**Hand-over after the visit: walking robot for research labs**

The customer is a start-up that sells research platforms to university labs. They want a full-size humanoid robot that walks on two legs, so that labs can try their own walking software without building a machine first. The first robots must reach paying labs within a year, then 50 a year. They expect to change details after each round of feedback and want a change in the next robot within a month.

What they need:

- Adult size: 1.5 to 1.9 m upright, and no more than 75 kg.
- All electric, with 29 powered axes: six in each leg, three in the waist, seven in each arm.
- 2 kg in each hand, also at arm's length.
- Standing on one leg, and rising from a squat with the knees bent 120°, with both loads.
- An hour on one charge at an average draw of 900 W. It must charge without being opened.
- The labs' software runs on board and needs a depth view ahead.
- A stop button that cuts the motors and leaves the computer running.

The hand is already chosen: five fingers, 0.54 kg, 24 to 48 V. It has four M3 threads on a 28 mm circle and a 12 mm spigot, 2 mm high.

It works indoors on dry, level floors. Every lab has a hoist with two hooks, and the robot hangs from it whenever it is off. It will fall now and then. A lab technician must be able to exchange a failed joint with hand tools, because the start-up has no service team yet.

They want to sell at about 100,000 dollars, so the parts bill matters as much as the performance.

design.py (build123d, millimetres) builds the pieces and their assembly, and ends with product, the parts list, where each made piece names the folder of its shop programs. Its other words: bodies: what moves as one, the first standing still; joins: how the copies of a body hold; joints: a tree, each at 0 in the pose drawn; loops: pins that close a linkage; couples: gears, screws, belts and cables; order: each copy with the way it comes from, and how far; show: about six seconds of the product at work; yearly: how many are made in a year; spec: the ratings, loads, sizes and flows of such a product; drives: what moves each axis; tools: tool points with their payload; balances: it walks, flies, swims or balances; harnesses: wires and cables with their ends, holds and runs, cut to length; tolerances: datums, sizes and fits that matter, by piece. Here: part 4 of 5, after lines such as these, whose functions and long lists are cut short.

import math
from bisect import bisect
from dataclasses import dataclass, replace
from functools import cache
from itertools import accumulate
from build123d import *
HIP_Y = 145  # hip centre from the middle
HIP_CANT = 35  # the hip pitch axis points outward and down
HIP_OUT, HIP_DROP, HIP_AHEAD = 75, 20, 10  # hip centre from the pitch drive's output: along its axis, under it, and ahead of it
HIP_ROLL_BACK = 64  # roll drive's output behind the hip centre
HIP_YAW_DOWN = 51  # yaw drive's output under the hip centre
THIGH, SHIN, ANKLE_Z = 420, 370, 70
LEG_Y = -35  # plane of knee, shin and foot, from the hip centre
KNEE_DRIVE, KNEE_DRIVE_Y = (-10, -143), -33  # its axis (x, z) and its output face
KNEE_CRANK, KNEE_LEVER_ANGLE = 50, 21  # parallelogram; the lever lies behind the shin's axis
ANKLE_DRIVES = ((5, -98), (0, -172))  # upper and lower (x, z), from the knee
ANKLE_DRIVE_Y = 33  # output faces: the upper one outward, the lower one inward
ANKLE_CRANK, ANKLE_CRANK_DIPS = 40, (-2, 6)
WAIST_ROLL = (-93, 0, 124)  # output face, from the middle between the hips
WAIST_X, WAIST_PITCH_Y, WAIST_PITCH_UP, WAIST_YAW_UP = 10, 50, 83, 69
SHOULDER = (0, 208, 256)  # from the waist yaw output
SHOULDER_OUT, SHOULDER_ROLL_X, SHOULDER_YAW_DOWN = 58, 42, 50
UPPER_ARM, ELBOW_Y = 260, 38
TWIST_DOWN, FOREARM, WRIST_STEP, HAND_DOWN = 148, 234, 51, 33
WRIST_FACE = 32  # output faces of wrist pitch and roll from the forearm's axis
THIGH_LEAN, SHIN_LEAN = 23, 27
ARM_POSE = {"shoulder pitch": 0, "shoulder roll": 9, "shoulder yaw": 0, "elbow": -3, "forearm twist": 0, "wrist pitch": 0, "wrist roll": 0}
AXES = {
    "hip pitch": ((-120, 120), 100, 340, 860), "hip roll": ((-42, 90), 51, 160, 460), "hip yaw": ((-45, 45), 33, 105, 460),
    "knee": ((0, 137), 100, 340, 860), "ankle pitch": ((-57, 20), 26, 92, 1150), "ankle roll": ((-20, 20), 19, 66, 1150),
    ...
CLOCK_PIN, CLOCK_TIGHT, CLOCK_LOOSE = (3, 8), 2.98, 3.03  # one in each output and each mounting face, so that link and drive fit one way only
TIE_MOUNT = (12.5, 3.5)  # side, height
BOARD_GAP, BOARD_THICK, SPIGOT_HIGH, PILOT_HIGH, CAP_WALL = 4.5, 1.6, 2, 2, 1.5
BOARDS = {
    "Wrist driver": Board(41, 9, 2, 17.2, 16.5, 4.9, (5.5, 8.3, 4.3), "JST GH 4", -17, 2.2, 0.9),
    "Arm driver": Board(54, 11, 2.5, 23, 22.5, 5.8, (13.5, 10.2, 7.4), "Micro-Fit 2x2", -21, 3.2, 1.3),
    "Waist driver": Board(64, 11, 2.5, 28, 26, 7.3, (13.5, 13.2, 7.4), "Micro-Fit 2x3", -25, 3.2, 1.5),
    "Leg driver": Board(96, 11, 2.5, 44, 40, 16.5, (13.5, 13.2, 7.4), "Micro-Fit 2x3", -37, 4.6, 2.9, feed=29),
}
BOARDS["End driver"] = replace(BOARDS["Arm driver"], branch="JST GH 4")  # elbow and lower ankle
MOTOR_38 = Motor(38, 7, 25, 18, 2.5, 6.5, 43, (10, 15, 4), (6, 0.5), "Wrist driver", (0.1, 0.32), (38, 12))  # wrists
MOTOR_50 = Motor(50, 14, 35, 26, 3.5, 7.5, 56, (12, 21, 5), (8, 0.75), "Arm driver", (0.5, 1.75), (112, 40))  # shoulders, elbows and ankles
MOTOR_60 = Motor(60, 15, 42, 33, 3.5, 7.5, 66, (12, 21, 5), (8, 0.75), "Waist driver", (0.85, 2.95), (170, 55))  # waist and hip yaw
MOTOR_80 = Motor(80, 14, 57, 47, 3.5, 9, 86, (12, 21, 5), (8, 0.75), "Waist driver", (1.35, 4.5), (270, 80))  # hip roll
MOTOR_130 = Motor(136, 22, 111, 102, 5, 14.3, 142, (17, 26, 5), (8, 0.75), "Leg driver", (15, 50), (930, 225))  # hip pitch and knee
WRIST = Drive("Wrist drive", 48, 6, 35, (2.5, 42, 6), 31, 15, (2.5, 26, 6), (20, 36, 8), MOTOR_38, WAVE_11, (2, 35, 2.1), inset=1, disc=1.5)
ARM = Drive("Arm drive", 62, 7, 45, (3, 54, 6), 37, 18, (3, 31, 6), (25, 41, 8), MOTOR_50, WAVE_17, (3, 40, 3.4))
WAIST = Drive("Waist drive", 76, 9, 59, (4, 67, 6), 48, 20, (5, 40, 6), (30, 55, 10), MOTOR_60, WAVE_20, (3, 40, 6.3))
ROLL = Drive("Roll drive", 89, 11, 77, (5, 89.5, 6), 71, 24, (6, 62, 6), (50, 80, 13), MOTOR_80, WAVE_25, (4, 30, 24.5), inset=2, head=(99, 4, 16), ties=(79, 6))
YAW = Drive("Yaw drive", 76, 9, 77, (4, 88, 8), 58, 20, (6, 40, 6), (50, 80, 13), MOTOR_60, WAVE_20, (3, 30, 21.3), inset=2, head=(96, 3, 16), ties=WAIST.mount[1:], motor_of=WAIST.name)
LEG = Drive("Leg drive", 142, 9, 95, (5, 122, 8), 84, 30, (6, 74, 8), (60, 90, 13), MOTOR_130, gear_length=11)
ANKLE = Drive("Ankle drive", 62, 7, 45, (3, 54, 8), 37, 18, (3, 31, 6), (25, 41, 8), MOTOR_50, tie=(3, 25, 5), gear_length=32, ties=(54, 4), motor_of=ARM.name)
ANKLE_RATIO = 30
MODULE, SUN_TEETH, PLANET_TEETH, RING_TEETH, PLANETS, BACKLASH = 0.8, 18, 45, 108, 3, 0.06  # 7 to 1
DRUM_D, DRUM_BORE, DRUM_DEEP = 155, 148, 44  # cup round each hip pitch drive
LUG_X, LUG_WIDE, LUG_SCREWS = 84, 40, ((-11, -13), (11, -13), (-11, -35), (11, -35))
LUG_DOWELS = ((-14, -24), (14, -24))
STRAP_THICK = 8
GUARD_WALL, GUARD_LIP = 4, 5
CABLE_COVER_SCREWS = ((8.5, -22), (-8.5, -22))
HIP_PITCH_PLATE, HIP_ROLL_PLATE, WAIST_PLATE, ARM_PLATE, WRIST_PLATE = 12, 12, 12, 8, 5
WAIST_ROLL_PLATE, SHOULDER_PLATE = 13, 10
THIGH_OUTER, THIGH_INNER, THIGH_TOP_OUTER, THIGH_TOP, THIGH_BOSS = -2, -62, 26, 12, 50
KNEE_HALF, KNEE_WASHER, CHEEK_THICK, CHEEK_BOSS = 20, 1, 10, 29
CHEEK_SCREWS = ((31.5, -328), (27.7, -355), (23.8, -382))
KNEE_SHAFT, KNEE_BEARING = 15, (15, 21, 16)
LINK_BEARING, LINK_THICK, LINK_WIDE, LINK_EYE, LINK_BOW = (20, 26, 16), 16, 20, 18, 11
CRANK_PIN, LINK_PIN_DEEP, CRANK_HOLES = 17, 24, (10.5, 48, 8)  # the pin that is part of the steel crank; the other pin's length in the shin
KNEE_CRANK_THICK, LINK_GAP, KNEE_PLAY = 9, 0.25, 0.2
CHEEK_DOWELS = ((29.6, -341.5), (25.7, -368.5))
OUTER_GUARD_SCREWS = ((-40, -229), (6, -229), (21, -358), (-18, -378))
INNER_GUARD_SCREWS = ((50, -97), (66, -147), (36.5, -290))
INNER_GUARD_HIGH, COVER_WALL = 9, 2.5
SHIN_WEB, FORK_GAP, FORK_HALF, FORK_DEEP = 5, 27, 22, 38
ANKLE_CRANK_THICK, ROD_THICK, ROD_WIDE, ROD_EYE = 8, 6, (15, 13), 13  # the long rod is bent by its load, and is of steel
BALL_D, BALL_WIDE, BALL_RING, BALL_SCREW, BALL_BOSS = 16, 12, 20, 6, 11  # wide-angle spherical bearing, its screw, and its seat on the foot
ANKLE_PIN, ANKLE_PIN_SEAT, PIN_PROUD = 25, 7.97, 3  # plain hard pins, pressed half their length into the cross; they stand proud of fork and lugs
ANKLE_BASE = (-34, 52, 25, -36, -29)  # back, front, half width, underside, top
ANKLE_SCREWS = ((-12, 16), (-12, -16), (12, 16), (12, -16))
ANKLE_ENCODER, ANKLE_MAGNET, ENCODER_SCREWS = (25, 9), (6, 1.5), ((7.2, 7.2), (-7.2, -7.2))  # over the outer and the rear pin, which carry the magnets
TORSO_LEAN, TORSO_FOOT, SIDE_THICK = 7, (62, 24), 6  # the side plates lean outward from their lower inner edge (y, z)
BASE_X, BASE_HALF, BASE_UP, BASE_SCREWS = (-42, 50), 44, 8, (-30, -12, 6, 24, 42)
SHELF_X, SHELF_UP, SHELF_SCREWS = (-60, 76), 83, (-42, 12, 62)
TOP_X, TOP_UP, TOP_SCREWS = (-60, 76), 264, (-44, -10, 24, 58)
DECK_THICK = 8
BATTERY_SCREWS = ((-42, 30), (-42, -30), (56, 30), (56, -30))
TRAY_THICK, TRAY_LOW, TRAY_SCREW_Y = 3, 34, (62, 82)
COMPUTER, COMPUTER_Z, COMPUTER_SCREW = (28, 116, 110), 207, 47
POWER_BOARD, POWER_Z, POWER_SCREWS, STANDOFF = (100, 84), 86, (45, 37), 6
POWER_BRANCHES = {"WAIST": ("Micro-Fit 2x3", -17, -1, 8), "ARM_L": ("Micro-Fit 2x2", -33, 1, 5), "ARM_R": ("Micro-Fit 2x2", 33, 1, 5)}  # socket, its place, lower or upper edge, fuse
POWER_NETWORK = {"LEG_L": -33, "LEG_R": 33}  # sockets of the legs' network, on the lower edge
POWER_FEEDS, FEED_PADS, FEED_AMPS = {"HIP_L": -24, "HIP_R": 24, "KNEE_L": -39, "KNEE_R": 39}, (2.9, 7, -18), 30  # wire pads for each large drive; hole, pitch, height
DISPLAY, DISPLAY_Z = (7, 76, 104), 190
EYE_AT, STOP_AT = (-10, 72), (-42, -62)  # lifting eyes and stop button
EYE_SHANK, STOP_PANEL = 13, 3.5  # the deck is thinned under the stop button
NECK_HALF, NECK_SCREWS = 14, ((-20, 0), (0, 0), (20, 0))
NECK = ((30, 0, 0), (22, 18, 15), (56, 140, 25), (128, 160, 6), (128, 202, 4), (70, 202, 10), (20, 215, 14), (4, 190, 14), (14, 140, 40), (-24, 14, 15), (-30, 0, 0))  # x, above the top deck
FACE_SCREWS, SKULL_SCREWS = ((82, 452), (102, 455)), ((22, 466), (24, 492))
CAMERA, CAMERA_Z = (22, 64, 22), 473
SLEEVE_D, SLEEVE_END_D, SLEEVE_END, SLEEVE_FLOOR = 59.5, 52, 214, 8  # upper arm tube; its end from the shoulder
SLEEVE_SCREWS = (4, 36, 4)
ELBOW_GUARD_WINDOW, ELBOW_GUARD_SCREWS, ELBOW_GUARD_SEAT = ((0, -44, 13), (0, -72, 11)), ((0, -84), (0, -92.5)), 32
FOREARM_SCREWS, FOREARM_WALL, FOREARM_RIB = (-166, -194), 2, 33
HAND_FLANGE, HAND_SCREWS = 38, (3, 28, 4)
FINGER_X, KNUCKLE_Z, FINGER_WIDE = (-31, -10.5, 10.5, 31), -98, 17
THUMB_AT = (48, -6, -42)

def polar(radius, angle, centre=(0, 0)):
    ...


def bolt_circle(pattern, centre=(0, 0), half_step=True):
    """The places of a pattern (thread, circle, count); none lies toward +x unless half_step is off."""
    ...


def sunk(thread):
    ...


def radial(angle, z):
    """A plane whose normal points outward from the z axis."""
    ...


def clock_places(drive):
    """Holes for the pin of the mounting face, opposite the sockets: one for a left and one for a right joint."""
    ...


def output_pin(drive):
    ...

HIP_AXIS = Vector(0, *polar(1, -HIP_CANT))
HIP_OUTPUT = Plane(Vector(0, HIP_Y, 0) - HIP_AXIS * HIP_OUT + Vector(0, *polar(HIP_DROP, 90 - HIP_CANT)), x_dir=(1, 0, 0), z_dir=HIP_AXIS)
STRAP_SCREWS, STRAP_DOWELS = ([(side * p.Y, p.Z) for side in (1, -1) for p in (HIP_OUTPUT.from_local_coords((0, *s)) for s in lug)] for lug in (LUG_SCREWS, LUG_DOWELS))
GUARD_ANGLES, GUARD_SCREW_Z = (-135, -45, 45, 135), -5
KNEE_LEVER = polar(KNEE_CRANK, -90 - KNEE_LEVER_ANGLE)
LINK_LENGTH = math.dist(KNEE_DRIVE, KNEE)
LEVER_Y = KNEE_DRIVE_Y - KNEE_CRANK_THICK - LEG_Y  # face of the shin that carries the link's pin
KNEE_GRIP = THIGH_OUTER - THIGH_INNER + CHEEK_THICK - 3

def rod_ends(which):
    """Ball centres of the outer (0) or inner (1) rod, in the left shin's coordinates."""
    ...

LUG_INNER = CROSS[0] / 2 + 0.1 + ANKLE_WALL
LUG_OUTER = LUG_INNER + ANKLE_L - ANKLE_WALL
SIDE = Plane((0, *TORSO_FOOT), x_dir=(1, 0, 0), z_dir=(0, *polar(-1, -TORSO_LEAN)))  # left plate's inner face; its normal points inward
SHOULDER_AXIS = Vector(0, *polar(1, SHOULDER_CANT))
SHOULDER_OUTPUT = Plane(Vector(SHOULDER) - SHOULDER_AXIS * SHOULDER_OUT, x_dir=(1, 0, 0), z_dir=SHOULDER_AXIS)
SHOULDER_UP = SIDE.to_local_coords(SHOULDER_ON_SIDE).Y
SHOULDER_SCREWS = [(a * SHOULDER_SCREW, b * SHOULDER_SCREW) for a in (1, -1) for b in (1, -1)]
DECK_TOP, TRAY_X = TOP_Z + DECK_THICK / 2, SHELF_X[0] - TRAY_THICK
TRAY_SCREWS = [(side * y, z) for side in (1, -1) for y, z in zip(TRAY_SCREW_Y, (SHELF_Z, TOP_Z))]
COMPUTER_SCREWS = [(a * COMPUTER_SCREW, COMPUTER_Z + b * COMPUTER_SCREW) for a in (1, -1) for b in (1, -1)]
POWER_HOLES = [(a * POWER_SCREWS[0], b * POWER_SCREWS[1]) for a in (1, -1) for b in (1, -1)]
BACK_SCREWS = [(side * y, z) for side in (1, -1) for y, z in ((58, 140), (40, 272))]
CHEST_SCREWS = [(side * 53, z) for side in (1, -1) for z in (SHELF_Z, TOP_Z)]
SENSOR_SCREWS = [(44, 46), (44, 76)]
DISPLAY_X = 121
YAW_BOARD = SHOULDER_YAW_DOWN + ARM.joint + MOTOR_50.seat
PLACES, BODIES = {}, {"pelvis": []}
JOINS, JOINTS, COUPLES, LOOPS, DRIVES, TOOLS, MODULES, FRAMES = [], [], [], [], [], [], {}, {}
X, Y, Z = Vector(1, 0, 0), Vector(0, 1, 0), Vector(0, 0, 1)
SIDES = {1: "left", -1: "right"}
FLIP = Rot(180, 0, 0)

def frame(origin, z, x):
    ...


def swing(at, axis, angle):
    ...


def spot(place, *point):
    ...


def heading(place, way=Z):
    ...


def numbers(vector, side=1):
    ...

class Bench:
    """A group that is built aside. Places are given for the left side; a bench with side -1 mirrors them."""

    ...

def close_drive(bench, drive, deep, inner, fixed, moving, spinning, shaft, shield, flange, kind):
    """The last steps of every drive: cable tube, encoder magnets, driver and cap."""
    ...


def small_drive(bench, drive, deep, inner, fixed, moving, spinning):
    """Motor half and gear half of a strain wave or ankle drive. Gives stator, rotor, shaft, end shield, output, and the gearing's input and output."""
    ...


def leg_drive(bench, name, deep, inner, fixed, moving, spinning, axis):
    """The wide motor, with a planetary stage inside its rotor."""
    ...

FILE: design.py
def module(name, side, drive, case, out, fixed, moving, axis, sense=1, cover=None):
    """Builds the drive of the joint name. case and out: its output face on the bodies fixed and moving; the sockets face case's x.
    sense is -1 where the housing rides on the link that the joint moves."""
    bench, deep, inner, spinning = Bench(name + " drive", side), case * FLIP, out * FLIP, name + " rotor"
    if drive is LEG:
        *motor, shaft, shield, flange, pair = leg_drive(bench, name, deep, inner, fixed, moving, spinning, axis)
        gearing = {"ratio": 1 + RING_TEETH / SUN_TEETH, "planet": True}
    else:
        *motor, shaft, shield, flange, pair = small_drive(bench, drive, deep, inner, fixed, moving, spinning)
        gearing = {"ratio": ANKLE_RATIO if drive is ANKLE else -drive.wave.ratio * sense, "unit": True}
    pcb, lid, seat = close_drive(bench, drive, deep, inner, fixed, moving, spinning, shaft, shield, flange, cover or f"{WAIST.name if drive is YAW else drive.name} cap")
    pin = Pos(0, 0, -CLOCK_PIN[1] / 2)
    bench.put("Clocking pin", moving, inner * Pos(*output_pin(drive)) * pin, heading(out), 12, (flange, "press"))
    if not cover:
        face = "Ankle gear case" if drive is ANKLE else f"{drive.name} nose"
        bench.put("Clocking pin", fixed, deep * Pos(*clock_places(drive)[0], drive.face) * pin, heading(out), 16, (f"{face}-{len(PLACES[face])}", "press"))
    bench.hinge(spinning, fixed, spinning, case.position, axis)
    COUPLES.append({"follows": spinning, "drive": name, "between": pair, **gearing})
    MODULES[name] = {"drive": drive, "side": side, "motor": motor, "board": pcb, "cap": lid, "seat": seat, "out": out}
    return bench


def powered(name, kind, by, **more):
    _, rated, peak, speed = AXES[kind]
    DRIVES.append({"joint": name, "by": MODULES[by]["motor"], "rated": rated, "peak": peak, "speed": speed, "brake": False, **more})


def direct(bench, kind, drive, case, out, on, moves, axis, pose=0.0, sense=1, cover=None):
    """An axis whose drive is the joint itself."""
    name = kind if kind.startswith("waist") else f"{SIDES[bench.side]} {kind}"
    bench.hinge(name, on, moves, case.position, axis, AXES[kind][0], pose)
    built = module(name, bench.side, drive, case, out, *((on, moves)[::sense]), axis, sense, cover)
    powered(name, kind, name)
    return built


# The canted pitch axis also rolls and turns the thigh; the other two hip axes take that back.
HIP_PITCH = -math.degrees(math.atan(math.tan(math.radians(THIGH_LEAN)) / math.cos(math.radians(HIP_CANT))))
HIP_SWING = swing(HIP_OUTPUT.origin, HIP_AXIS, HIP_PITCH)
HIP_ROLL, _, HIP_YAW = (swing((0, 0, 0), HIP_AXIS, -HIP_PITCH) * Rot(0, -THIGH_LEAN, 0)).orientation
PELVIS = Pos(0, 0, ANKLE_Z + polar(SHIN, SHIN_LEAN)[0] + polar(THIGH, THIGH_LEAN)[0] - spot(HIP_SWING, HIP_AHEAD, HIP_Y, 0).Z)
TORSO = PELVIS * Pos(WAIST_X, 0, WAIST_ROLL[2] + WAIST_PITCH_UP + WAIST_YAW_UP)


WING = Vector(0, TORSO_FOOT[0] - BASE_HALF, TORSO_FOOT[1] - 1)
TIES = {"cheek": frame((4, THIGH_INNER - CHEEK_THICK + 4, -371), -Y, Z), "wing": frame(Vector(-25, BASE_HALF, 1) + WING * 0.55, WING.cross(X), X),
        "deck": frame((-8, 38, DECK_TOP), Z, (3, 2, 0)), "roll": frame((-83, HIP_DROP - ROLL.nose / 2, HIP_OUT), -Y, -X), "yaw": Rot(0, 0, 15) * frame((YAW.od / 2, 0, 8), X, -Z),
        "side": SIDE.location * frame((-30, 21, -SIDE_THICK), -Z, X - Y), "guard": HIP_OUTPUT.location * radial(-45, -24).location * Pos(0, 0, DRUM_D / 2 + 0.2 + GUARD_WALL) * Rot(0, 0, -30)}


def side_face(y, way):
    """A place on a face at y that looks toward way (1 or -1), and what turns a point (x, z) into its coordinates."""
    return frame((0, y, 0), Y * way, X), lambda points: [(x, -way * z) for x, z in points]


def side_screws_in(bench, kind, thread, length, body, base, y, way, points):
    place, flat = side_face(y, way)
    bench.screws(kind, thread, length, body, base * place, flat(points))


def build_pelvis(robot):
    back, front = PELVIS * frame((-LUG_X, 0, 0), -X, -Y), PELVIS * frame((LUG_X, 0, 0), X, Y)
    robot.put("Pelvis back", "pelvis", back)
    for side, word in SIDES.items():
        bench, drum = Bench(f"{word} hip drum", side), PELVIS * HIP_OUTPUT.location
        cup = bench.put("Hip drum", "pelvis", drum)
        for turn in (0, 180):
            bench.dowels("pelvis", drum * Rot(0, 0, turn) * frame((LUG_X, 0, 0), X, Y), LUG_DOWELS, cup)
        case, out = drum * Rot(0, 0, -90), PELVIS * HIP_SWING * HIP_OUTPUT.location
        bench.take(direct(bench, "hip pitch", LEG, case, out, "pelvis", f"{word} hip", HIP_AXIS, HIP_PITCH), -HIP_AXIS)
        bench.mount_screws(LEG, "pelvis", case)
        guard = bench.put("Hip guard", "pelvis", drum, HIP_AXIS)
        bench.put("Tie mount", "pelvis", PELVIS * TIES["guard"], heading(TIES["guard"]), 10, (guard, "glue"))
        for angle in GUARD_ANGLES:
            bench.screws("Button", 3, 8, "pelvis", drum * radial(angle, GUARD_SCREW_Z).location * Pos(0, 0, DRUM_D / 2 + 2.2))
        robot.take(bench, X, 200)
    robot.screws("Cap", 5, 12, "pelvis", back * Pos(0, 0, STRAP_THICK - sunk(5)), STRAP_SCREWS)
    case, out = PELVIS * frame(WAIST_ROLL, -X, Y) * Rot(0, 0, -120), PELVIS * frame(WAIST_ROLL, -X, Y)
    robot.take(direct(robot, "waist roll", WAIST, case, out, "pelvis", "lower waist", X), X, 200)
    robot.mount_screws(WAIST, "pelvis", case)
    robot.put("Pelvis front", "pelvis", front, X, 20)
    robot.screws("Cap", 5, 12, "pelvis", front * Pos(0, 0, STRAP_THICK - sunk(5)), STRAP_SCREWS)


def pin_ankle(bench, body, faces):
    """Presses a pin into the cross through each of two faces of the body, and puts an encoder over the second."""
    cross = f"{SIDES[bench.side]} ankle cross"
    for face in faces:
        pin = bench.put("Ankle pin", cross, face * Pos(0, 0, PIN_PROUD - ANKLE_PIN), heading(face), 40, (BODIES[cross][0], "press"))
    bench.put("Ankle magnet", cross, face * Pos(0, 0, PIN_PROUD), heading(face), 10, (pin, "glue"))
    bench.put("Ankle encoder", body, face, heading(face), 20)
    bench.screws("Cap", 2, 12, body, face * Pos(0, 0, ANKLE_ENCODER[1] - sunk(2)), [(x, -z) for x, z in ENCODER_SCREWS])


def build_foot(side, foot):
    word = SIDES[side]
    bench, body, cross = Bench(f"{word} foot", side), f"{word} foot", f"{word} ankle cross"
    plate = bench.put("Foot", body, foot)
    bench.put("Sole", body, foot * Pos(0, 0, -ANKLE_Z), -Z, 20, (plate, "glue"))
    bracket = bench.put("Ankle bracket", body, foot, Z, 20)
    bench.screws("Cap", 4, 12, body, foot * Pos(0, 0, ANKLE_BASE[4] - sunk(4)), ANKLE_SCREWS)
    for way in (X, -X):
        bench.put("Ankle bush", body, foot * frame(way * LUG_INNER, -way, Y), [-way * 12, Z * 25], join=(bracket, "press"))
    bench.put("Ankle cross", cross, foot, Z, 25)
    pin_ankle(bench, body, [foot * frame(way * LUG_OUTER, way, Y) for way in (X, -X)])
    return bench


def build_shin(side, shin, foot):
    word, out = SIDES[side], heading(shin, Y)
    bench, body, cross = Bench(f"{word} shin", side), f"{word} shin", f"{word} ankle cross"
    bone = bench.put("Shin", body, shin)
    bench.put("Link pin", body, shin * frame((KNEE_LEVER[0], LEVER_Y + LINK_PIN_DEEP, KNEE_LEVER[1]), -Y, X), -out, 55, (bone, "press"))
    for way in (1, -1):
        bench.put("Knee needle bearing", body, shin * frame(Y * way * (KNEE_HALF - KNEE_BEARING[2]), Y * way, X), out * way, 35, (bone, "press"))
        bench.put("Ankle bush", body, shin * frame((0, way * FORK_GAP / 2, -SHIN), Y * -way, X), [out * -way * 11, heading(shin) * -30], join=(bone, "press"))
    bench.take(build_foot(side, foot), -Z, 40)
    pin_ankle(bench, body, [shin * frame((0, way * FORK_HALF, -SHIN), Y * way, X) for way in (-1, 1)])
    bench.hinge(f"{word} ankle pitch", body, cross, foot.position, Y, AXES["ankle pitch"][0], -SHIN_LEAN)
    bench.hinge(f"{word} ankle roll", cross, f"{word} foot", foot.position, X, AXES["ankle roll"][0])
    cranks = [f"{word} {level} ankle crank" for level in ("upper", "lower")]
    for name, way, (x, z), dip in zip(cranks, (1, -1), ANKLE_DRIVES, ANKLE_CRANK_DIPS):
        origin, (u, v) = (x, way * ANKLE_DRIVE_Y, z), polar(1, 180 + dip)
        case, crank = shin * frame(origin, Y * way, X + Z), shin * frame(origin, Y * way, (u, 0, v))
        bench.hinge(name, body, name, case.position, Y)
        bench.take(module(name, side, ANKLE, case, crank, body, name, Y), out * -way, 90)
        bench.mount_screws(ANKLE, body, case)
        bench.put("Ankle crank", name, crank, out * way, 25)
        bench.output_screws(ANKLE, name, crank, ANKLE_CRANK_THICK)
    for which, (name, way, piece) in enumerate(zip(cranks, (1, -1), ("Long ankle rod", "Short ankle rod"))):
        ends, rod = rod_ends(which), f"{word} {piece.lower()}"
        along = (ends[1] - ends[0]).normalized()
        group, flat = Bench(rod, side), Y - along * along.Y
        link = group.put(piece, rod, shin * frame(ends[0], flat, along))
        for end, owner in zip(ends, (name, f"{word} foot")):
            pair = group.copy("Rod ball ring", rod, shin * frame(end, flat, along)), group.copy("Rod ball", owner, shin * frame(end, Y, X))
            group.step(pair, heading(shin, flat), 15)
            JOINS.append([pair[0], link, "press"])
        bench.take(group, out * way, 40)
        for end, owner in zip(ends, (name, f"{word} foot")):
            bench.screws("Button", BALL_SCREW, 20, owner, shin * frame(end + Y * way * BALL_WIDE / 2, Y * way, X))
        JOINTS.append({"name": rod, "type": "ball", "on": name, "moves": rod, "at": numbers(spot(shin, *ends[0]), side), "axis": numbers(heading(shin, along), side)})
        LOOPS.append({"between": [rod, f"{word} foot"], "type": "ball", "at": numbers(spot(shin, *ends[1]), side), "axis": [0, 1, 0]})
    # Both motors work both axes: together they pitch the foot, against each other they roll it. Each is listed for one
    powered(f"{word} ankle pitch", "ankle pitch", cranks[0], **{"with": f"{word} ankle roll"})
    powered(f"{word} ankle roll", "ankle roll", cranks[1], **{"with": f"{word} ankle pitch"})
    return bench


def build_thigh(bench, thigh):
    side, word = bench.side, SIDES[bench.side]
    body, lower, crank_name, link_name = (f"{word} {part}" for part in ("thigh", "shin", "knee crank", "knee link"))
    shin = thigh * Pos(0, LEG_Y, -THIGH) * Rot(0, THIGH_LEAN + SHIN_LEAN, 0)
    foot = shin * Pos(0, 0, -SHIN) * Rot(0, -SHIN_LEAN, 0)
    FRAMES.update(thigh=thigh, shin=shin, foot=foot)
    bone, (inner, flat) = bench.put("Thigh", body, thigh, -heading(thigh), 30), side_face(THIGH_INNER, -1)
    bench.dowels(body, thigh * inner, flat(CHEEK_DOWELS), bone)
    bench.output_screws(YAW, body, thigh * frame((0, 0, -HIP_YAW_DOWN), -Z, Y), THIGH_TOP + sunk(YAW.output[0]))
    case = thigh * frame((KNEE_DRIVE[0], KNEE_DRIVE_Y, KNEE_DRIVE[1]), -Y, X + Z)
    crank = frame(case.position, -Y, heading(shin, (KNEE_LEVER[0], 0, KNEE_LEVER[1])))
    top, bottom = spot(crank, KNEE_CRANK, 0, KNEE_CRANK_THICK), spot(shin, KNEE_LEVER[0], LEVER_Y, KNEE_LEVER[1])
    bench.hinge(f"{word} knee", body, lower, shin.position, Y, AXES["knee"][0], THIGH_LEAN + SHIN_LEAN)
    bench.hinge(crank_name, body, crank_name, case.position, Y)
    bench.hinge(link_name, crank_name, link_name, top, Y)
    LOOPS.append({"between": [link_name, lower], "at": numbers(bottom, side), "axis": [0, 1, 0]})
    bench.take(module(crank_name, side, LEG, case, crank, body, crank_name, Y), Y, 90)
    powered(f"{word} knee", "knee", crank_name)
    bench.mount_screws(LEG, body, case)
    group = Bench(crank_name, side)
    arm = group.put("Knee crank", crank_name, crank)
    group.put("Crank race", crank_name, crank * Pos(KNEE_CRANK, 0, KNEE_CRANK_THICK), -Y, 20, (arm, "glue"))
    bench.take(group, -Y, 30)
    bench.output_screws(LEG, crank_name, crank, KNEE_CRANK_THICK, 45)
    washer = lambda way: shin * frame(Y * way * KNEE_HALF, Y * way, X)
    bench.put("Knee thrust washer", body, washer(1), -Y, 50)
    bench.take(build_shin(side, shin, foot), -heading(thigh), 70)
    bench.put("Knee thrust washer", body, washer(-1), -Y, 20)
    cheek = bench.put("Knee cheek", body, thigh, -Y, 30)
    bench.put("Tie mount", body, thigh * TIES["cheek"], -Y, 10, (cheek, "glue"))
    side_screws_in(bench, "Cap", 5, 16, body, thigh, THIGH_INNER - CHEEK_THICK + sunk(5), -1, CHEEK_SCREWS)
    shaft = thigh * frame((0, THIGH_OUTER, -THIGH), -Y, X)
    bench.put("Knee shaft", body, shaft, Y, 80)
    for end in (FLIP, Pos(0, 0, KNEE_GRIP)):
        bench.end_washer(body, shaft * end)
    group, place = Bench(link_name, side), frame(top - Y * (LINK_GAP + LINK_THICK), Y, bottom - top) * Pos(0, 0, LINK_THICK) * FLIP
    link = group.put("Knee link", link_name, place)
    for along in (0, LINK_LENGTH):
        group.put("Link needle bearing", link_name, place * Pos(along, 0), -Y, 20, (link, "press"))
    bench.take(group, -Y, 20)
    for point, owner in ((top, crank_name), (bottom, lower)):
        bench.end_washer(owner, frame(point - Y * (LINK_THICK + 2 * LINK_GAP), -Y, X))


def build_leg(side):
    word = SIDES[side]
    bench, hip, yoke = Bench(f"{word} leg", side), f"{word} hip", f"{word} hip yoke"
    bracket, centre = PELVIS * HIP_SWING * HIP_OUTPUT.location, PELVIS * HIP_SWING * Pos(HIP_AHEAD, HIP_Y, 0)
    rolled = centre * Rot(HIP_ROLL, 0, 0)
    thigh, forward, up = rolled * Rot(0, 0, HIP_YAW), heading(centre, X), heading(rolled)
    FRAMES.update(hip=bracket, yoke=rolled)

    def tie_mount(body, place, on):
        bench.put("Tie mount", body, place, heading(place), 10, (next(name for name in BODIES[body] if on in name), "glue"))

    bench.put("Hip pitch bracket", hip, bracket, HIP_AXIS, 20)
    bench.output_screws(LEG, hip, bracket, HIP_PITCH_PLATE)
    bench.put("Hip cable cover", hip, bracket, HIP_AXIS, 30)
    bench.screws("Button", 3, 8, hip, bracket * Pos(0, 0, HIP_PITCH_PLATE + 2), CABLE_COVER_SCREWS)
    case, out = bracket * frame((HIP_AHEAD - HIP_ROLL_BACK, HIP_DROP, HIP_OUT), X, -Y), rolled * frame((-HIP_ROLL_BACK, 0, 0), X, -Z)
    bench.take(direct(bench, "hip roll", ROLL, case, out, hip, yoke, forward, HIP_ROLL), -forward, 30)
    bench.mount_screws(ROLL, hip, case)
    tie_mount(hip, bracket * TIES["roll"], "barrel")
    bench.put("Hip roll bracket", yoke, out, forward, 30)
    bench.output_screws(ROLL, yoke, out, HIP_ROLL_PLATE)
    case, out = rolled * frame((0, 0, -HIP_YAW_DOWN), -Z, (*polar(1, 135), 0)), thigh * frame((0, 0, -HIP_YAW_DOWN), -Z, Y)
    bench.take(direct(bench, "hip yaw", YAW, case, out, yoke, f"{word} thigh", up, HIP_YAW), [up * 11.2, up * 2.2 + heading(rolled, Y) * 10, heading(rolled, Y) * 90])
    bench.mount_screws(YAW, yoke, case)
    tie_mount(yoke, rolled * TIES["yaw"], "motor housing")
    build_thigh(bench, thigh)
    return bench


def build_waist(robot):
    first = PELVIS * frame(WAIST_ROLL, -X, Y)
    pitch = TORSO * frame((0, WAIST_PITCH_Y, -WAIST_YAW_UP), Y, Z)
    robot.put("Waist roll bracket", "lower waist", first, -X, 20)
    robot.output_screws(WAIST, "lower waist", first, WAIST_ROLL_PLATE)
    case = pitch * Rot(0, 0, 120)
    robot.take(direct(robot, "waist pitch", WAIST, case, pitch, "lower waist", "upper waist", Y), [Y * -14, Z * 100])
    robot.mount_screws(WAIST, "lower waist", case)
    bench, case, out = Bench("upper waist"), TORSO * frame((0, 0, 0), -Z, -X), TORSO * frame((0, 0, 0), -Z, X)
    base = bench.put("Torso base", "torso", TORSO)
    for side in SIDES:
        wing = Bench("", side)
        wing.put("Tie mount", "torso", TORSO * TIES["wing"], heading(TIES["wing"]), 10, (base, "glue"))
        bench.steps += wing.steps
    bench.take(direct(bench, "waist yaw", WAIST, case, out, "upper waist", "torso", Z, sense=-1), Z, 45)
    bench.mount_screws(WAIST, "torso", case)
    bench.put("Waist pitch bracket", "upper waist", pitch, -Z, 20)
    bench.output_screws(WAIST, "upper waist", out, WAIST_PLATE)
    robot.take(bench, [Y * 6, Z * 120])
    robot.output_screws(WAIST, "upper waist", pitch, WAIST_PLATE)


def build_torso(robot):
    core, low = Bench("battery and decks"), DECK_TOP - DECK_THICK
    deck_plate = core.put("Top deck", "torso", TORSO)
    core.put("Tie mount", "torso", TORSO * TIES["deck"], Z, 10, (deck_plate, "glue"))
    core.put("Neck", "torso", TORSO, Z, 20)
    core.screws("Cap", 4, 12, "torso", TORSO * Pos(0, 0, low + sunk(4)) * FLIP, NECK_SCREWS)
    core.put("Stop button", "torso", TORSO * Pos(*STOP_AT, DECK_TOP), Z, 40)
    core.put("Stop button nut", "torso", TORSO * Pos(*STOP_AT, DECK_TOP - STOP_PANEL) * FLIP, -Z, 30)
    core.put("Battery", "torso", TORSO, -Z, 20)
    core.screws("Cap", 4, 10, "torso", TORSO * Pos(0, 0, DECK_TOP - sunk(4)), BATTERY_SCREWS)
    for side, word in SIDES.items():
        bench, outer, plate, socket = Bench(f"{word} torso side", side), Bench("", side), TORSO * SIDE.location, TORSO * SHOULDER_OUTPUT.location
        bench.put("Shoulder socket", "torso", socket)
        case, out = socket * Rot(0, 0, 120), socket * Rot(0, 0, ARM_POSE["shoulder pitch"])
        bench.take(direct(bench, "shoulder pitch", ARM, case, out, "torso", f"{word} shoulder", SHOULDER_AXIS, ARM_POSE["shoulder pitch"]), -SHOULDER_AXIS, 80)
        bench.mount_screws(ARM, "torso", case)
        wall = bench.put("Torso side", "torso", plate, -SHOULDER_AXIS, 70)
        bench.put("Tie mount", "torso", TORSO * TIES["side"], heading(TIES["side"]), 10, (wall, "glue"))
        bench.screws("Cap", 5, 12, "torso", plate * Pos(0, SHOULDER_UP), SHOULDER_SCREWS)
        outer.take(bench, Y, 70)
        rows = [[(x, -up) for x in xs] for xs, up in ((BASE_SCREWS, BASE_UP), (SHELF_SCREWS, SHELF_UP), (TOP_SCREWS, TOP_UP))]
        heads = plate * Pos(0, 0, sunk(4) - SIDE_THICK) * FLIP
        outer.screws("Cap", 4, 10, "torso", heads, rows[0])
        if side > 0:
            outer.put("Battery shelf", "torso", TORSO, Z, 20)
        outer.screws("Cap", 4, 10, "torso", heads, rows[1])
        if side > 0:
            outer.take(core, -Y, 100)
        outer.screws("Cap", 4, 10, "torso", heads, rows[2])
        robot.steps += outer.steps
    tray = TORSO * frame((SHELF_X[0], 0, 0), -X, -Y)
    rear = tray * Pos(0, 0, TRAY_THICK)
    robot.put("Electronics tray", "torso", tray, -X, 20)
    robot.screws("Button", 4, 10, "torso", rear, TRAY_SCREWS)
    robot.put("Computer", "torso", rear * Pos(0, COMPUTER_Z), -X, 20)
    robot.screws("Cap", 3, 8, "torso", rear * Pos(0, 0, 5), COMPUTER_SCREWS)
    robot.step([robot.copy("Standoff", "torso", rear * Pos(u, POWER_Z + v)) for u, v in POWER_HOLES], -X, 35)
    robot.put("Power board", "torso", rear * Pos(0, POWER_Z, STANDOFF), -X, 30)
    robot.screws("Button", 3, 6, "torso", rear * Pos(0, POWER_Z, STANDOFF + BOARD_THICK), POWER_HOLES)
    top = TORSO * Pos(0, 0, DECK_TOP)
    robot.step([robot.copy("Lifting eye", "torso", top * Pos(EYE_AT[0], side * EYE_AT[1]) * Rot(0, 0, 90)) for side in SIDES], Z, 20)
    robot.put("Inertial sensor", "torso", top * Pos(SENSOR_SCREWS[0][0], (SENSOR_SCREWS[0][1] + SENSOR_SCREWS[1][1]) / 2), Z, 20)
    robot.screws("Cap", 3, 8, "torso", top * Pos(0, 0, 3), SENSOR_SCREWS)
    robot.put("Camera", "torso", TORSO * Pos(NECK[3][0], 0, CAMERA_Z), X, 20)
    robot.screws("Cap", 3, 10, "torso", TORSO * frame((NECK[3][0] + 4, 0, CAMERA_Z), X, Y), [(8, 0), (-8, 0)])


def build_hand(bench, hand, body):
    word, thumb = SIDES[bench.side], hand * Pos(*THUMB_AT)
    parts = [bench.copy("Palm", body, hand)]
    digits = [(f"{word} {name} finger", "Finger", body, hand * Pos(x, 0, KNUCKLE_Z), X, (0, 85)) for name, x in zip(("little", "ring", "middle", "index"), FINGER_X)]
    digits += [(f"{word} thumb swing", "Thumb base", body, thumb, Z, (-80, 0)), (f"{word} thumb", "Thumb", f"{word} thumb swing", thumb, Y, (-35, 10))]
    for name, piece, on, place, axis, span in digits:  # each finger's second joint is drawn fixed
        parts.append(bench.copy(piece, name, place))
        bench.hinge(name, on, name, place.position, heading(place, axis), span)
        DRIVES.append({"joint": name, "by": [parts[0] if on == body else parts[-2], parts[-1]], "rated": 0.5, "peak": 1, "speed": 200, "brake": False})
    bench.step(parts, -heading(hand), 20)
    TOOLS.append({"on": parts[0], "at": numbers(spot(hand, 0, -28, -80), bench.side), "payload_kg": 2})


def build_arm(side):
    word, pose = SIDES[side], ARM_POSE
    bench = Bench(f"{word} arm", side)
    shoulder, yoke, upper, elbow, fore, wrist, hand = (f"{word} {part}" for part in ("shoulder", "shoulder yoke", "upper arm", "elbow link", "forearm", "wrist", "hand"))
    bracket = TORSO * SHOULDER_OUTPUT.location * Rot(0, 0, pose["shoulder pitch"])
    rolled = TORSO * swing(SHOULDER, SHOULDER_AXIS, pose["shoulder pitch"]) * Pos(*SHOULDER) * Rot(pose["shoulder roll"], 0, 0)
    arm = rolled * Rot(0, 0, pose["shoulder yaw"])
    bent = arm * Pos(0, 0, -UPPER_ARM) * Rot(0, pose["elbow"], 0)
    twisted = bent * Rot(0, 0, pose["forearm twist"])
    pitched = twisted * Pos(0, 0, -FOREARM) * Rot(0, pose["wrist pitch"], 0)
    last = pitched * Pos(0, 0, -WRIST_STEP) * Rot(pose["wrist roll"], 0, 0)
    FRAMES.update(shoulder=bracket, rolled=rolled, arm=arm, bent=bent, twisted=twisted, pitched=pitched, last=last)

    def fit(where, kind, drive, case, out, on, moves, axis, way=None):
        where.take(direct(where, kind, drive, case, out, on, moves, axis, pose[kind]), way or -heading(case), 70)
        where.mount_screws(drive, on, case)

    bench.put("Shoulder pitch bracket", shoulder, bracket, SHOULDER_AXIS, 20)
    bench.output_screws(ARM, shoulder, bracket, ARM_PLATE)
    roll = rolled * frame((SHOULDER_ROLL_X, 0, 0), X, -Z)
    fit(bench, "shoulder roll", ARM, bracket * frame((SHOULDER_ROLL_X, 0, SHOULDER_OUT), X, -Y) * Rot(0, 0, 60), roll, shoulder, yoke, heading(rolled, X))
    group, out = Bench(upper, side), rolled * frame((0, 0, -SHOULDER_YAW_DOWN), Z, Y)
    group.take(direct(group, "shoulder yaw", ARM, arm * frame((0, 0, -SHOULDER_YAW_DOWN), Z, -Y), out, yoke, upper, heading(arm), pose["shoulder yaw"], -1, "Upper arm"))
    group.put("Shoulder roll bracket", yoke, roll, heading(arm), 20)
    group.output_screws(ARM, yoke, out, SHOULDER_PLATE)
    bench.take(group, heading(roll), 90)
    bench.output_screws(ARM, yoke, roll, SHOULDER_PLATE)
    mount = arm * frame((0, 0, -SLEEVE_END), -Z, Y)
    bench.put("Elbow mount", upper, mount, heading(mount), 20)
    bench.screws("Cap", SLEEVE_SCREWS[0], 12, upper, mount * Pos(0, 0, ARM_PLATE - sunk(SLEEVE_SCREWS[0])), bolt_circle(SLEEVE_SCREWS))
    out = bent * frame((0, ELBOW_Y, 0), Y, X)
    fit(bench, "elbow", ARM, arm * frame((0, ELBOW_Y, -UPPER_ARM), Y, -X) * Rot(0, 0, 60), out, upper, elbow, heading(arm, Y))
    group, frame_out = Bench(elbow, side), twisted * frame((0, 0, -TWIST_DOWN), -Z, Y)
    group.put("Elbow link", elbow, bent)
    fit(group, "forearm twist", WRIST, bent * frame((0, 0, -TWIST_DOWN), -Z, -X), frame_out, elbow, fore, heading(bent), [heading(bent) * 10.5, heading(bent, Y) * -50])
    bench.take(group, heading(out), 40)
    bench.output_screws(ARM, elbow, out, ARM_PLATE)
    group = Bench(fore, side)
    group.put("Forearm frame", fore, frame_out)
    group.put("Forearm guard", fore, twisted, heading(twisted), 70)
    side_screws_in(group, "Button", 3, 8, fore, twisted, FOREARM_RIB + COVER_WALL, 1, [(0, z) for z in FOREARM_SCREWS])
    bench.take(group, heading(frame_out), 60)
    bench.output_screws(WRIST, fore, frame_out, WRIST_PLATE)
    out = pitched * frame((0, WRIST_FACE, 0), Y, X)
    fit(bench, "wrist pitch", WRIST, twisted * frame((0, WRIST_FACE, -FOREARM), Y, -X), out, fore, wrist, heading(twisted, Y),
        [heading(twisted, Y) * -10.5, heading(twisted, X) * 90])
    bench.put("Wrist bracket", wrist, out, heading(out), 20)
    bench.output_screws(WRIST, wrist, out, WRIST_PLATE)
    out = last * frame((WRIST_FACE, 0, 0), X, -Z)
    fit(bench, "wrist roll", WRIST, pitched * frame((WRIST_FACE, 0, -WRIST_STEP), X, Y) * Rot(0, 0, 30), out, wrist, hand, heading(pitched, X))
    group = Bench(hand, side)
    group.put("Hand mount", hand, out)
    build_hand(group, last * Pos(0, 0, -HAND_DOWN), hand)
    group.screws("Cap", HAND_SCREWS[0], 8, hand, last * Pos(0, 0, WRIST_PLATE - HAND_DOWN - sunk(HAND_SCREWS[0])), bolt_circle(HAND_SCREWS))
    bench.take(group, heading(out), 20)
    bench.output_screws(WRIST, hand, out, WRIST_PLATE)
    return bench


def fit_covers(robot):
    for side, word in SIDES.items():
        bench, thigh, body = Bench("", side), FRAMES["thigh"], f"{word} thigh"
        for piece, face, way, screws in (("Outer thigh guard", THIGH_OUTER, 1, OUTER_GUARD_SCREWS), ("Inner thigh guard", THIGH_INNER, -1, INNER_GUARD_SCREWS)):
            bench.put(piece, body, thigh, Y * way, 25)
            side_screws_in(bench, "Button", 3, 8, body, thigh, face + way * COVER_WALL, way, screws)
        bent, body = FRAMES["bent"], f"{word} elbow link"
        bench.put("Elbow guard", body, bent, -heading(bent, X), 50)
        side_screws_in(bench, "Button", 3, 8, body, bent, ELBOW_GUARD_SEAT + COVER_WALL, 1, ELBOW_GUARD_SCREWS)
        robot.steps += bench.steps
    robot.put("Back cover", "torso", TORSO, -X, 50)
    robot.screws("Button", 3, 6, "torso", TORSO * frame((TRAY_X - COVER_WALL, 0, 0), -X, -Y), BACK_SCREWS)
    chest = robot.put("Chest cover", "torso", TORSO, X, 70)
    robot.screws("Button", 3, 8, "torso", TORSO * frame((TOP_X[1] + COVER_WALL, 0, 0), X, Y), CHEST_SCREWS)
    robot.put("Display", "torso", TORSO * Pos(DISPLAY_X, 0, DISPLAY_Z), X, 20, (chest, "glue"))
    for piece, way, screws in (("Skull shell", -X, SKULL_SCREWS), ("Face shell", X, FACE_SCREWS)):
        robot.put(piece, "torso", TORSO, way, 110)
        for side in SIDES:
            side_screws_in(robot, "Button", 3, 8, "torso", TORSO, side * (NECK_HALF + COVER_WALL), side, screws)


ROBOT = Bench("robot")
build_pelvis(ROBOT)
for limb in SIDES:
    ROBOT.steps += build_leg(limb).steps
build_waist(ROBOT)
build_torso(ROBOT)
for limb in SIDES:
    ROBOT.steps += build_arm(limb).steps
WIRED_AFTER = ROBOT.steps[-1]["put"][0]
fit_covers(ROBOT)


# ================================================================ wiring
# Rails: the battery gives 40 V (46 V full) through an XT90 plug and a 40 A fuse. Ahead of the main switch, a 2 A fuse feeds the computer,
# whose 5 V USB ports feed the camera, the inertial sensor and the display. The stop button's closed contact holds the main switch on; pressing it cuts all drives.
# When it is released, resistors charge the drives' capacitors before the main switch closes.
# Each hip pitch and each knee drive has a feed of its own, AWG12 behind a 30 A fuse: 1200 W, and 2400 W for a second. From each of the four an 8 A fuse
# feeds the next two drives: hip roll and yaw, or both ankle drives. The waist has 8 A, each arm 5 A, and the thin cables beyond elbow and lower ankle 1 A.
# No fuse is larger than the thinnest wire behind it bears. The computer shares the current out, so that the pack gives 40 A, and 80 A for a second.
# The pack is switched on and charged through the window in the top deck.
# The network is five twisted pairs, each from a port of its own; the pair's own twist is not listed
#   leg: hip pitch, hip roll, hip yaw, knee, upper ankle, lower ankle, ankle pitch and roll encoders
#   waist: yaw, pitch, roll
#   arm: shoulder pitch, roll, yaw, elbow, forearm twist, wrist pitch, wrist roll, hand
# Each motor's three leads are soldered to its own driver, which carries both its encoders. There are no brakes and no fans:
# each stator is bonded into its housing, and each driver lies on the rim of its end shield, through which the heat leaves.
HARNESSES = []

FREE = {  # free lengths between the plugs and ties of each cable
    "motor 38": [8.6], "motor 50": [8.6], "motor 60": [8.6], "motor 80": [23], "motor 136": [22], "battery lead": [195], "computer link": [19],
    "stop cable": [150, 41], "camera cable": [145, 60, 145], "inertial sensor cable": [50, 115], "display cable": [280], "waist feed": [115],
    "waist cable": [265, 215], "waist roll cable": [90], "hip feed": [125, 212, 25], "hip feed pair": [85], "knee feed": [100, 290, 270, 145, 25], "knee feed pair": [55, 70],
    "pair's end": [44], "hip pitch cable": [390, 95], "hip roll cable": [290], "knee cable": [150, 220, 150], "shin cable": [150], "ankle encoder cable": [150, 65, 40, 75], "roll encoder cable": [85],
    "arm feed": [130], "shoulder pitch cable": [235], "shoulder cable": [202, 243], "upper arm cable": [65, 64], "elbow cable": [220, 80],
    "forearm cable": [170, 95], "wrist cable": [195], "hand cable": [150, 35],
}
CORES = {  # net, pin, wire, amps
    "Micro-Fit 2x3": (("VBUS", 1, "AWG22", 3.5), ("GND", 2, "AWG22", 3.5), ("NET_P", 3, "AWG26", 0.02),
                      ("VBUS", 4, "AWG22", 3.5), ("GND", 5, "AWG22", 3.5), ("NET_N", 6, "AWG26", 0.02)),
    "Micro-Fit 2x2": (("VBUS", 1, "AWG22", 4), ("GND", 2, "AWG22", 4), ("NET_P", 3, "AWG26", 0.02), ("NET_N", 4, "AWG26", 0.02)),
    "JST GH 4": (("VBUS", 1, "AWG28", 0.9), ("GND", 2, "AWG28", 0.9), ("NET_P", 3, "AWG28", 0.02), ("NET_N", 4, "AWG28", 0.02)),
}
BREAKOUT = (84, 0, 6)  # where the network leaves a feed, from the driver's middle
COLOURS = {"VBUS": "red", "GND": "black", "NET_P": "blue", "NET_N": "white"}
HEAVY_CORE, HEAVY_CONTACT, FEED_CORE = ("AWG18", 7), 8.5, ("AWG12", 25)  # wire, amps; amps of the Micro-Fit contact for that wire
PHASE_WIRES = {MOTOR_38: ("AWG24", 1.2), MOTOR_50: ("AWG20", 5.4), MOTOR_60: ("AWG20", 6.3), MOTOR_80: ("AWG18", 10), MOTOR_130: ("4 mm2", 28)}  # at rated torque
USB = (("+5V", "red", 0.4), ("D_N", "white", 0.02), ("D_P", "green", 0.02), ("GND", "black", 0.4))


def plug_of(end):
    if "board" not in end:
        return "JST GH 4"
    board = BOARDS[end["board"].rsplit("-")[0]]
    return board.branch if board.branch and end["ref"] == "J2" else board.plug


class Loom:
    """Cables of one side; like a bench, it takes its points for the left side."""

    def __init__(self, side=1, limb=True):
        self.side, self.word = side, f"{SIDES[side]} " * limb

    def seat(self, axis):
        return MODULES[self.word + axis]["seat"]

    def out(self, axis):
        return MODULES[self.word + axis]["out"]

    def copy(self, piece, body):
        return next(name for name in BODIES.get(self.word + body, BODIES.get(body)) if name.startswith(piece))

    def points(self, place, *points):
        return [numbers(spot(place, *p), self.side) for p in points]

    def socket(self, axis, y, **more):
        """The driver's socket at +y (1) or -y (-1) of its seat; the two are alike, except on the End driver."""
        return {"board": MODULES[self.word + axis]["board"], "ref": "J1" if y == self.side else "J2", "keyed": "label", **more}

    def end(self, on, by, place, at, out, row, **more):
        return {"on": on, "by": by, "at": self.points(place, at)[0], "out": numbers(heading(place, out), self.side), "row": numbers(heading(place, row), self.side), **more}

    def hold(self, place, at, along, **how):
        return {**how, "at": self.points(place, at)[0], "along": numbers(heading(place, along).normalized(), self.side)}

    def tie(self, piece, body, *where, **more):
        return self.hold(*where, tie=self.copy(piece, body), **more)

    def tape(self, piece, body, *where):
        return self.hold(*where, by="tape", on=self.copy(piece, body))

    def mount(self, place, across, way=1):
        """A tie on the mount at place, round a bundle of this diameter."""
        gaps = [math.dist(numbers(other.position), numbers(place.position, self.side)) for other in PLACES["Tie mount"]]
        return self.hold(place, (0, 0, TIE_MOUNT[1] + across / 2 + 0.2), X * way, tie=f"Tie mount-{gaps.index(min(gaps)) + 1}")

    def through(self, axis, y):
        """From a socket in a loop behind the cap, and through the drive's tube to its output."""
        board = BOARDS[MODULES[self.word + axis]["drive"].motor.board]
        r, x, z = (5.5, board.mouth + 3.5, 3.7) if board.plug == "JST GH 4" else (9, board.mouth + 8, 5.3)
        y *= board.socket_y
        loop = ((x + 0.7 * r, y, z + 0.3 * r), (x + r, y, z + r), (x + 0.6 * r, y, z + 1.8 * r), (x / 2, y / 2, z + 2.2 * r), (0.4 * r, 0, z + 1.6 * r), (0, 0, z + 0.6 * r), (0, 0, 0))
        return self.points(self.seat(axis), *loop) + self.points(self.out(axis), (0, 0, -30), (0, 0, -4))

    @staticmethod
    def run(name, first, middle, last, holds, cover):
        """A run by points and ties; the ties go into holds."""
        lengths = iter(FREE[name])
        via = [first, next(lengths)]
        for item in middle:
            if isinstance(item, dict):
                holds[f"tie {len(holds) + 1}"] = item
            via += [f"tie {len(holds)}", next(lengths)] if isinstance(item, dict) else [item]
        return {"via": [*via, last], **({"cover": cover} if cover else {})}

    def harness(self, name, way, wires, cover=None):
        """way: the first end, then points and ties, then the other end."""
        (first, *middle, last), holds = way, {}
        HARNESSES.append({"name": (self.word + name).capitalize(), "ends": {"a": first, "b": last}, "holds": holds,
                          "runs": [self.run(name, "a", middle, "b", holds, cover)], "wires": wires})
        return HARNESSES[-1]

    def bus(self, name, *way, branch=None, threaded=False, plus="black", heavy=False):
        """Supply and network from one socket to the next; the smaller plug decides the wires. Threaded wires are black, but for VBUS in the colour plus, and carry their pin's number."""
        plugs = [POWER_BRANCHES[branch][0] if end.get("board") == "Power board-1" else plug_of(end) for end in (way[0], way[-1])]
        thin, wires = max(plugs, key=list(CORES).index), []
        for net, pin, wire, amps in CORES[thin]:
            a, b = (pin if plug == thin else next(c[1] for c in CORES[plug] if c[0] == net) for plug in plugs)
            wire, amps = HEAVY_CORE if heavy and amps > 1 else (wire, amps)
            colour = COLOURS[net] if not threaded else plus if net == "VBUS" else "black"
            names = dict.fromkeys(net_at(end, net, branch) for end in (way[0], way[-1]))
            wires.append([">".join(names), f"a.{a}", f"b.{b}", f"{wire} {colour} silicone", amps])
        made = self.harness(name, way, wires, "twisted" if threaded else "sleeve")
        if threaded:  # the contacts go into their housing after threading
            made["ends"]["a"]["fitted_in_place"] = True
        if heavy:
            for end in made["ends"].values():
                end["amps"] = HEAVY_CONTACT
        made["after"] = WIRED_AFTER

    def feed(self, name, pads, axis, way, joining, y):
        """Supply of a large drive from its pads on the power board. The network pair joins it at the last tie, and parts from it before the plug, for the socket at y."""
        (wire, amps), inlet = FEED_CORE, {"board": MODULES[self.word + axis]["board"], "ref": "J4"}
        wires = [["GND", "a.2", "b.1", f"{wire} black silicone", amps], [f"{pads}>VBUS", "a.1", "b.2", f"{wire} red silicone", amps]]
        for k, (net, pin, wire, amps) in enumerate(CORES["Micro-Fit 2x3"][2::3], 1):
            source = net_at(joining[0], net, "LEG" + pads[-2:])
            wires.append([*((net, f"c.{pin}") if source == net else (f"{source}>{net}", f"c.{k}")), f"d.{pin}", f"{wire} {COLOURS[net]} silicone", amps])
        made = self.harness(name, (*way, self.hold(self.seat(axis), BREAKOUT, -X), inlet), wires, "braid")
        *_, tie, fork = holds = made["holds"]
        made["ends"].update(c=joining[0], d=self.socket(axis, y))
        made["runs"] += [self.run(name + " pair", "c", joining[1:], tie, holds, "sleeve"), self.run("pair's end", fork, (), "d", holds, "sleeve")]
        made["after"] = WIRED_AFTER


def net_at(end, net, branch):
    """What a net is called at one end of its wire; behind a fuse, the supply has another name."""
    board = end.get("board", "")
    if board.startswith("Power"):
        return net.replace("VBUS", branch).replace("NET", branch)
    return net.replace("VBUS", "CHAIN" if board.startswith("Leg") else "TIP" if board.startswith("End") and end["ref"] == "J2" else "VBUS")


def branch_socket(name, **more):
    return {"board": "Power board-1", "ref": f"J{4 + [*POWER_BRANCHES, *POWER_NETWORK, *POWER_FEEDS].index(name)}", **(more or {"keyed": "label"})}


def wire_motors():
    for name, unit in MODULES.items():
        loom, motor, seat = Loom(unit["side"], False), unit["drive"].motor, unit["seat"]
        x, z, (wire, amps) = BOARDS[motor.board].phase_x, motor.stack_back + motor.winding - motor.seat, PHASE_WIRES[motor]
        start, out, over = ((x, 0, z), Z) if -x > motor.gap_d / 2 else ((-(motor.gap_d + 1) / 2, 0, z - 1), X), -Z, []
        if motor is MOTOR_130:  # thick leads, soldered aslant
            out = (-0.8, 0, -0.6)
        if motor is MOTOR_80:  # this stator is wider than its driver: the leads come round the board's edge
            start, out, over = ((x - 11, 0, z), Z), (-0.8, 0, 0.6), loom.points(seat, (x - 11, 0, 1), (x - 8, 0, 5))
        ends = (loom.end(unit["motor"][0], "lead", seat, *start, Y * -unit["side"], pitch=BOARDS[motor.board].phase_pitch), *over,
                {"board": unit["board"], "ref": "J3", "out": numbers(heading(seat, out), unit["side"])})
        made = loom.harness(f"motor {motor.od}", ends, [[f"PH{p}", f"a.{k}", f"b.{k}", f"{wire} {colour} PTFE", amps] for k, p, colour in zip((1, 2, 3), "ABC", ("yellow", "red", "black"))])
        made.update(name=f"{name.capitalize()} motor leads", after=unit["board"])


def wire_leg(side):
    w, letter = Loom(side), SIDES[side][0].upper()
    hip, yoke, thigh, shin, foot = (FRAMES[name] for name in ("hip", "yoke", "thigh", "shin", "foot"))
    w.feed("hip feed", f"HIP_{letter}", "hip pitch",
           (branch_socket(f"HIP_{letter}", out=[-0.8, 0, -0.6]), *w.points(TORSO, (-84, 25, 52), (-83, 28, 34), (-76, 39, 18), (-54, 58, 9)), w.mount(TORSO * TIES["wing"], 9),
            *w.points(TORSO, (-4, 70, 4), (4, 90, -18), (2, 102, -55)), *w.points(PELVIS, (0, 96, 188))),
           (branch_socket(f"LEG_{letter}"), *w.points(TORSO, (-73, 35, 28), (-67, 43, 16), (-50, 57, 9))), 1)
    w.feed("knee feed", f"KNEE_{letter}", "knee crank",
           (branch_socket(f"KNEE_{letter}", out=[-0.8, 0.6 * side, 0]), *w.points(TORSO, (-83, 53, 66), (-79, 68, 63), (-64, 79, 61), (-46, 81, 57)), w.mount(TORSO * TIES["side"], 9),
            *w.points(PELVIS, (14, 96, 284), (36, 128, 240), (42, 122, 195), (50, 102, 158)), w.mount(PELVIS * TIES["guard"], 9),
            *w.points(yoke, (90, -36, 62), (102, 2, 46), (96, 40, 58), (68, 42, 68), (48, 18, 42)), w.mount(yoke * TIES["yaw"], 9), *w.points(thigh, (48, 27, -16), (62, 33, -40), (67, 35, -62))),
           (w.socket("hip yaw", -1), *w.points(yoke, (-25, 35, 45), (-27, 34, 37), (-23, 31, 29), (-14, 32, 25)),
            w.tape("Waist drive motor housing", "hip yoke", yoke, (0, YAW.motor.body / 2 + 1.6, 24), X), *w.points(yoke, (18, 30, 27), (33, 19, 28), (41, 12, 21))), -1)
    w.bus("hip pitch cable", w.socket("hip pitch", -1), *w.points(w.seat("hip pitch"), (55, -20, 6), (55, -32, 9), (42, -42, 13), (20, -40, 15), (5, -26, 14), (0, -12, 12), (0, -3, 8), (0, 0, 0)),
          *w.points(hip, (0, 0, -30), (0, 0, -4), (0, -3, 4), (0, -12, 7.5), (0, -48, 7.5), (-3, -55.5, 7.5), (-12, -58, 7.5), (-28, -58, 8), (-44, -54, 22), (-60, -44, 58)),
          w.mount(hip * TIES["roll"], 4.4), *w.points(hip, (-115, -36, 76), (-142, -37, 78), (-156, -28, 81)), w.socket("hip roll", 1), threaded=True, plus="red")
    w.bus("hip roll cable", w.socket("hip roll", -1), *w.through("hip roll", -1),
          *w.points(yoke, (-60, 2.5, 1.5), (-57, 10.5, 6), (-57, 30, 17.5), (-56, 39, 26), (-52, 40, 40), (-42, 31, 47.5)), w.socket("hip yaw", 1), threaded=True, plus="red")
    w.bus("knee cable", w.socket("knee crank", 1), *w.points(thigh, (47, 38, -113), (62, 37, -124), (70, 26, -155), (59, 6, -186), (47, 1, -203)),
          w.tape("Thigh", "thigh", thigh, (38, THIGH_OUTER + 2.6, -214), (-2, 0, -3)), *w.points(thigh, (27, 1, -229), (12, -2, -250), (8, -24, -266), (8, -56, -280), (7, -74, -292), (5, -76, -330)),
          w.mount(thigh * TIES["cheek"], 4.8, -1), *w.points(thigh, (6, -78, -392), (8, -84, -420)), *w.points(shin, (22, -47, -25), (33, -43, -52)), w.socket("upper ankle crank", 1), heavy=True)
    w.bus("shin cable", w.socket("upper ankle crank", -1), *w.points(shin, (40, -41, -77), (52, -32, -90), (48, -12, -116), (42, 12, -128), (40, 32, -136)), w.socket("lower ankle crank", side), heavy=True)
    encoder, second = w.copy("Ankle encoder", "shin"), w.copy("Ankle encoder", "foot")
    ankle = shin * Pos(0, FORK_HALF + ANKLE_ENCODER[1] - 2.5, -SHIN)
    w.bus("ankle encoder cable", w.socket("lower ankle crank", -side), *w.points(shin, (21, 40, -139), (16, 31, -139), (-2, 26, -140.5), (-24, 24, -147), (-42, 10, -165)),
          w.tape("Shin", "shin", shin, (-29.7, 0, -206), (28, 0, -52)), w.tie("Shin", "shin", shin, (-15.2, 0, -262), -Z), w.tie("Shin", "shin", shin, (-14.8, 0, -300), -Z), *w.points(shin, (-17, 12, -318), (-12, 25, -332), (-2, 27, -345)),
          w.end(encoder, "lead", ankle, (0, 0, ANKLE_ENCODER[0] / 2), Z, X, pitch=1))
    w.bus("roll encoder cable", w.end(encoder, "JST GH 4", ankle, (-ANKLE_ENCODER[0] / 2, 0, 0), -X, Z), *w.points(foot, (-30, 27, 13), (-50, 22, 8), (-56, 8, -3)),
          w.end(second, "lead", foot, (-LUG_OUTER - ANKLE_ENCODER[1], 0, -6), -X, Y, pitch=1))


def wire_arm(side):
    w, branch = Loom(side), f"ARM_{SIDES[side][0].upper()}"
    bracket, rolled, arm, bent, twisted, pitched, last = (FRAMES[name] for name in ("shoulder", "rolled", "arm", "bent", "twisted", "pitched", "last"))
    plate = f"Torso side {SIDES[side]}-1"  # the shoulder's plugs go in before this closes the torso
    w.bus("arm feed", branch_socket(branch), *w.points(TORSO, (-74, 36, 142), (-74, 52, 145), (-72, 65, 152), (-68, 68, 168), (-58, 68, 178), (-34, 66, 184)), w.socket("shoulder pitch", -1, after=plate), branch=branch)
    w.bus("shoulder pitch cable", w.socket("shoulder pitch", 1, after=plate), *w.through("shoulder pitch", 1),
          *w.points(bracket, (-2.5, 0, 2.5), (-9, 0, 5.2), (-22, 0, 5.4), (-36, -7, 7), (-45, -15, 15)), w.socket("shoulder roll", -1), threaded=True)
    w.bus("shoulder cable", w.socket("shoulder roll", 1), *w.through("shoulder roll", 1), *w.points(rolled, (50, 0, -2), (55, 0, -10)),
          w.tie("Shoulder roll bracket", "shoulder yoke", rolled, (53.8, 0, -24), -Z),
          *w.points(rolled, (52, 0, -32.5), (44, 0, -35.5), (30, 0, -35.5), (10, 0, -35.5), (2, 0, -42), (0, 0, -54), (0, 0, -90), (0, 0, -YAW_BOARD - 8), (0, -5, -YAW_BOARD - 21), (0, -18, -YAW_BOARD - 26),
                    (0, -32, -YAW_BOARD - 25), (-3, -41, -YAW_BOARD - 15)), w.socket("shoulder yaw", 1), threaded=True)
    w.bus("upper arm cable", w.socket("shoulder yaw", -1), *w.points(arm, (7, -39, -YAW_BOARD - 9), (9, -40, -YAW_BOARD - 28)),
          w.tape("Upper arm", "upper arm", arm, (0, -29.4, -190), (0, 0.05, -1)), *w.points(arm, (-8, -36, -205), (-17, -48, -217)), w.socket("elbow", side))
    w.bus("elbow cable", w.socket("elbow", -side), *w.through("elbow", -side), *w.points(bent, (0, 44, -2), (0, 48, -10)), w.tie("Elbow link", "elbow link", bent, (0, 47.2, -45), -Z),
          *w.points(bent, (-8, 47, -54), (-15.5, 40, -58), (-17, 28, -62), (-27, 14, -72)), w.socket("forearm twist", -1), threaded=True)
    w.bus("forearm cable", w.socket("forearm twist", 1), *w.through("forearm twist", 1), *w.points(twisted, (0, 1, -154), (0, 12, -168)),
          w.tie("Forearm frame", "forearm", twisted, (0, 24.7, -186), -Z, after=w.copy("Forearm frame", "forearm")), *w.points(twisted, (-10, 16, -201), (-24, -10, -211), (-29, -33, -222)), w.socket("wrist pitch", -1), threaded=True)
    w.bus("wrist cable", w.socket("wrist pitch", 1), *w.through("wrist pitch", 1),
          *w.points(pitched, (-1.5, 33, 0), (-6, 35.2, 0), (-18, 35.4, 0), (-31, 35, -7), (-38, 30, -22)), w.socket("wrist roll", -1), threaded=True)
    w.bus("hand cable", w.socket("wrist roll", 1), *w.through("wrist roll", 1), *w.points(last, (36, 0, -1.5), (39, 0, -7)), w.tie("Hand mount", "hand", last, (38.2, 0, -22), -Z),
          *w.points(last, (37, 0, -36)), w.end(w.copy("Palm", "hand"), "lead", last, ((HAND_FLANGE + 1) / 2, 0, -HAND_DOWN - 8), X, Y, pitch=1), threaded=True)


def wire_waist():
    w = Loom(limb=False)
    w.bus("waist feed", branch_socket("WAIST"), *w.points(TORSO, (-73, 12, 28), (-62, 11, 22), (-51, 10, 32), (-49, 8, 60), (-46, 7, 86)), w.socket("waist yaw", -1, after="@upper waist"), branch="WAIST")
    w.bus("waist cable", w.socket("waist yaw", 1, after="@upper waist"), *w.points(w.seat("waist yaw"), (40, 10, 6), (39, 21, 10), (24, 22, 14), (10, 8, 15), (2, 1, 10), (0, 0, 0)),
          *w.points(TORSO, (0, 0, 30), (0, 0, 2), (0, 2, -12), (0, 12, -21), (0, 40, -24), (0, 56, -25), (0, 63, -30)), w.tie("Waist pitch bracket", "upper waist", TORSO, (0, 64.3, -40), -Z),
          *w.points(TORSO, (0, 65, -56), (0, 58, -67)), *w.through("waist pitch", 1)[::-1], w.socket("waist pitch", 1), threaded=True)
    w.bus("waist roll cable", w.socket("waist pitch", -1), *w.points(PELVIS, (48, -43, 174), (44, -36, 160), (20, -30, 158), (5, -28, 157)), w.socket("waist roll", 1))
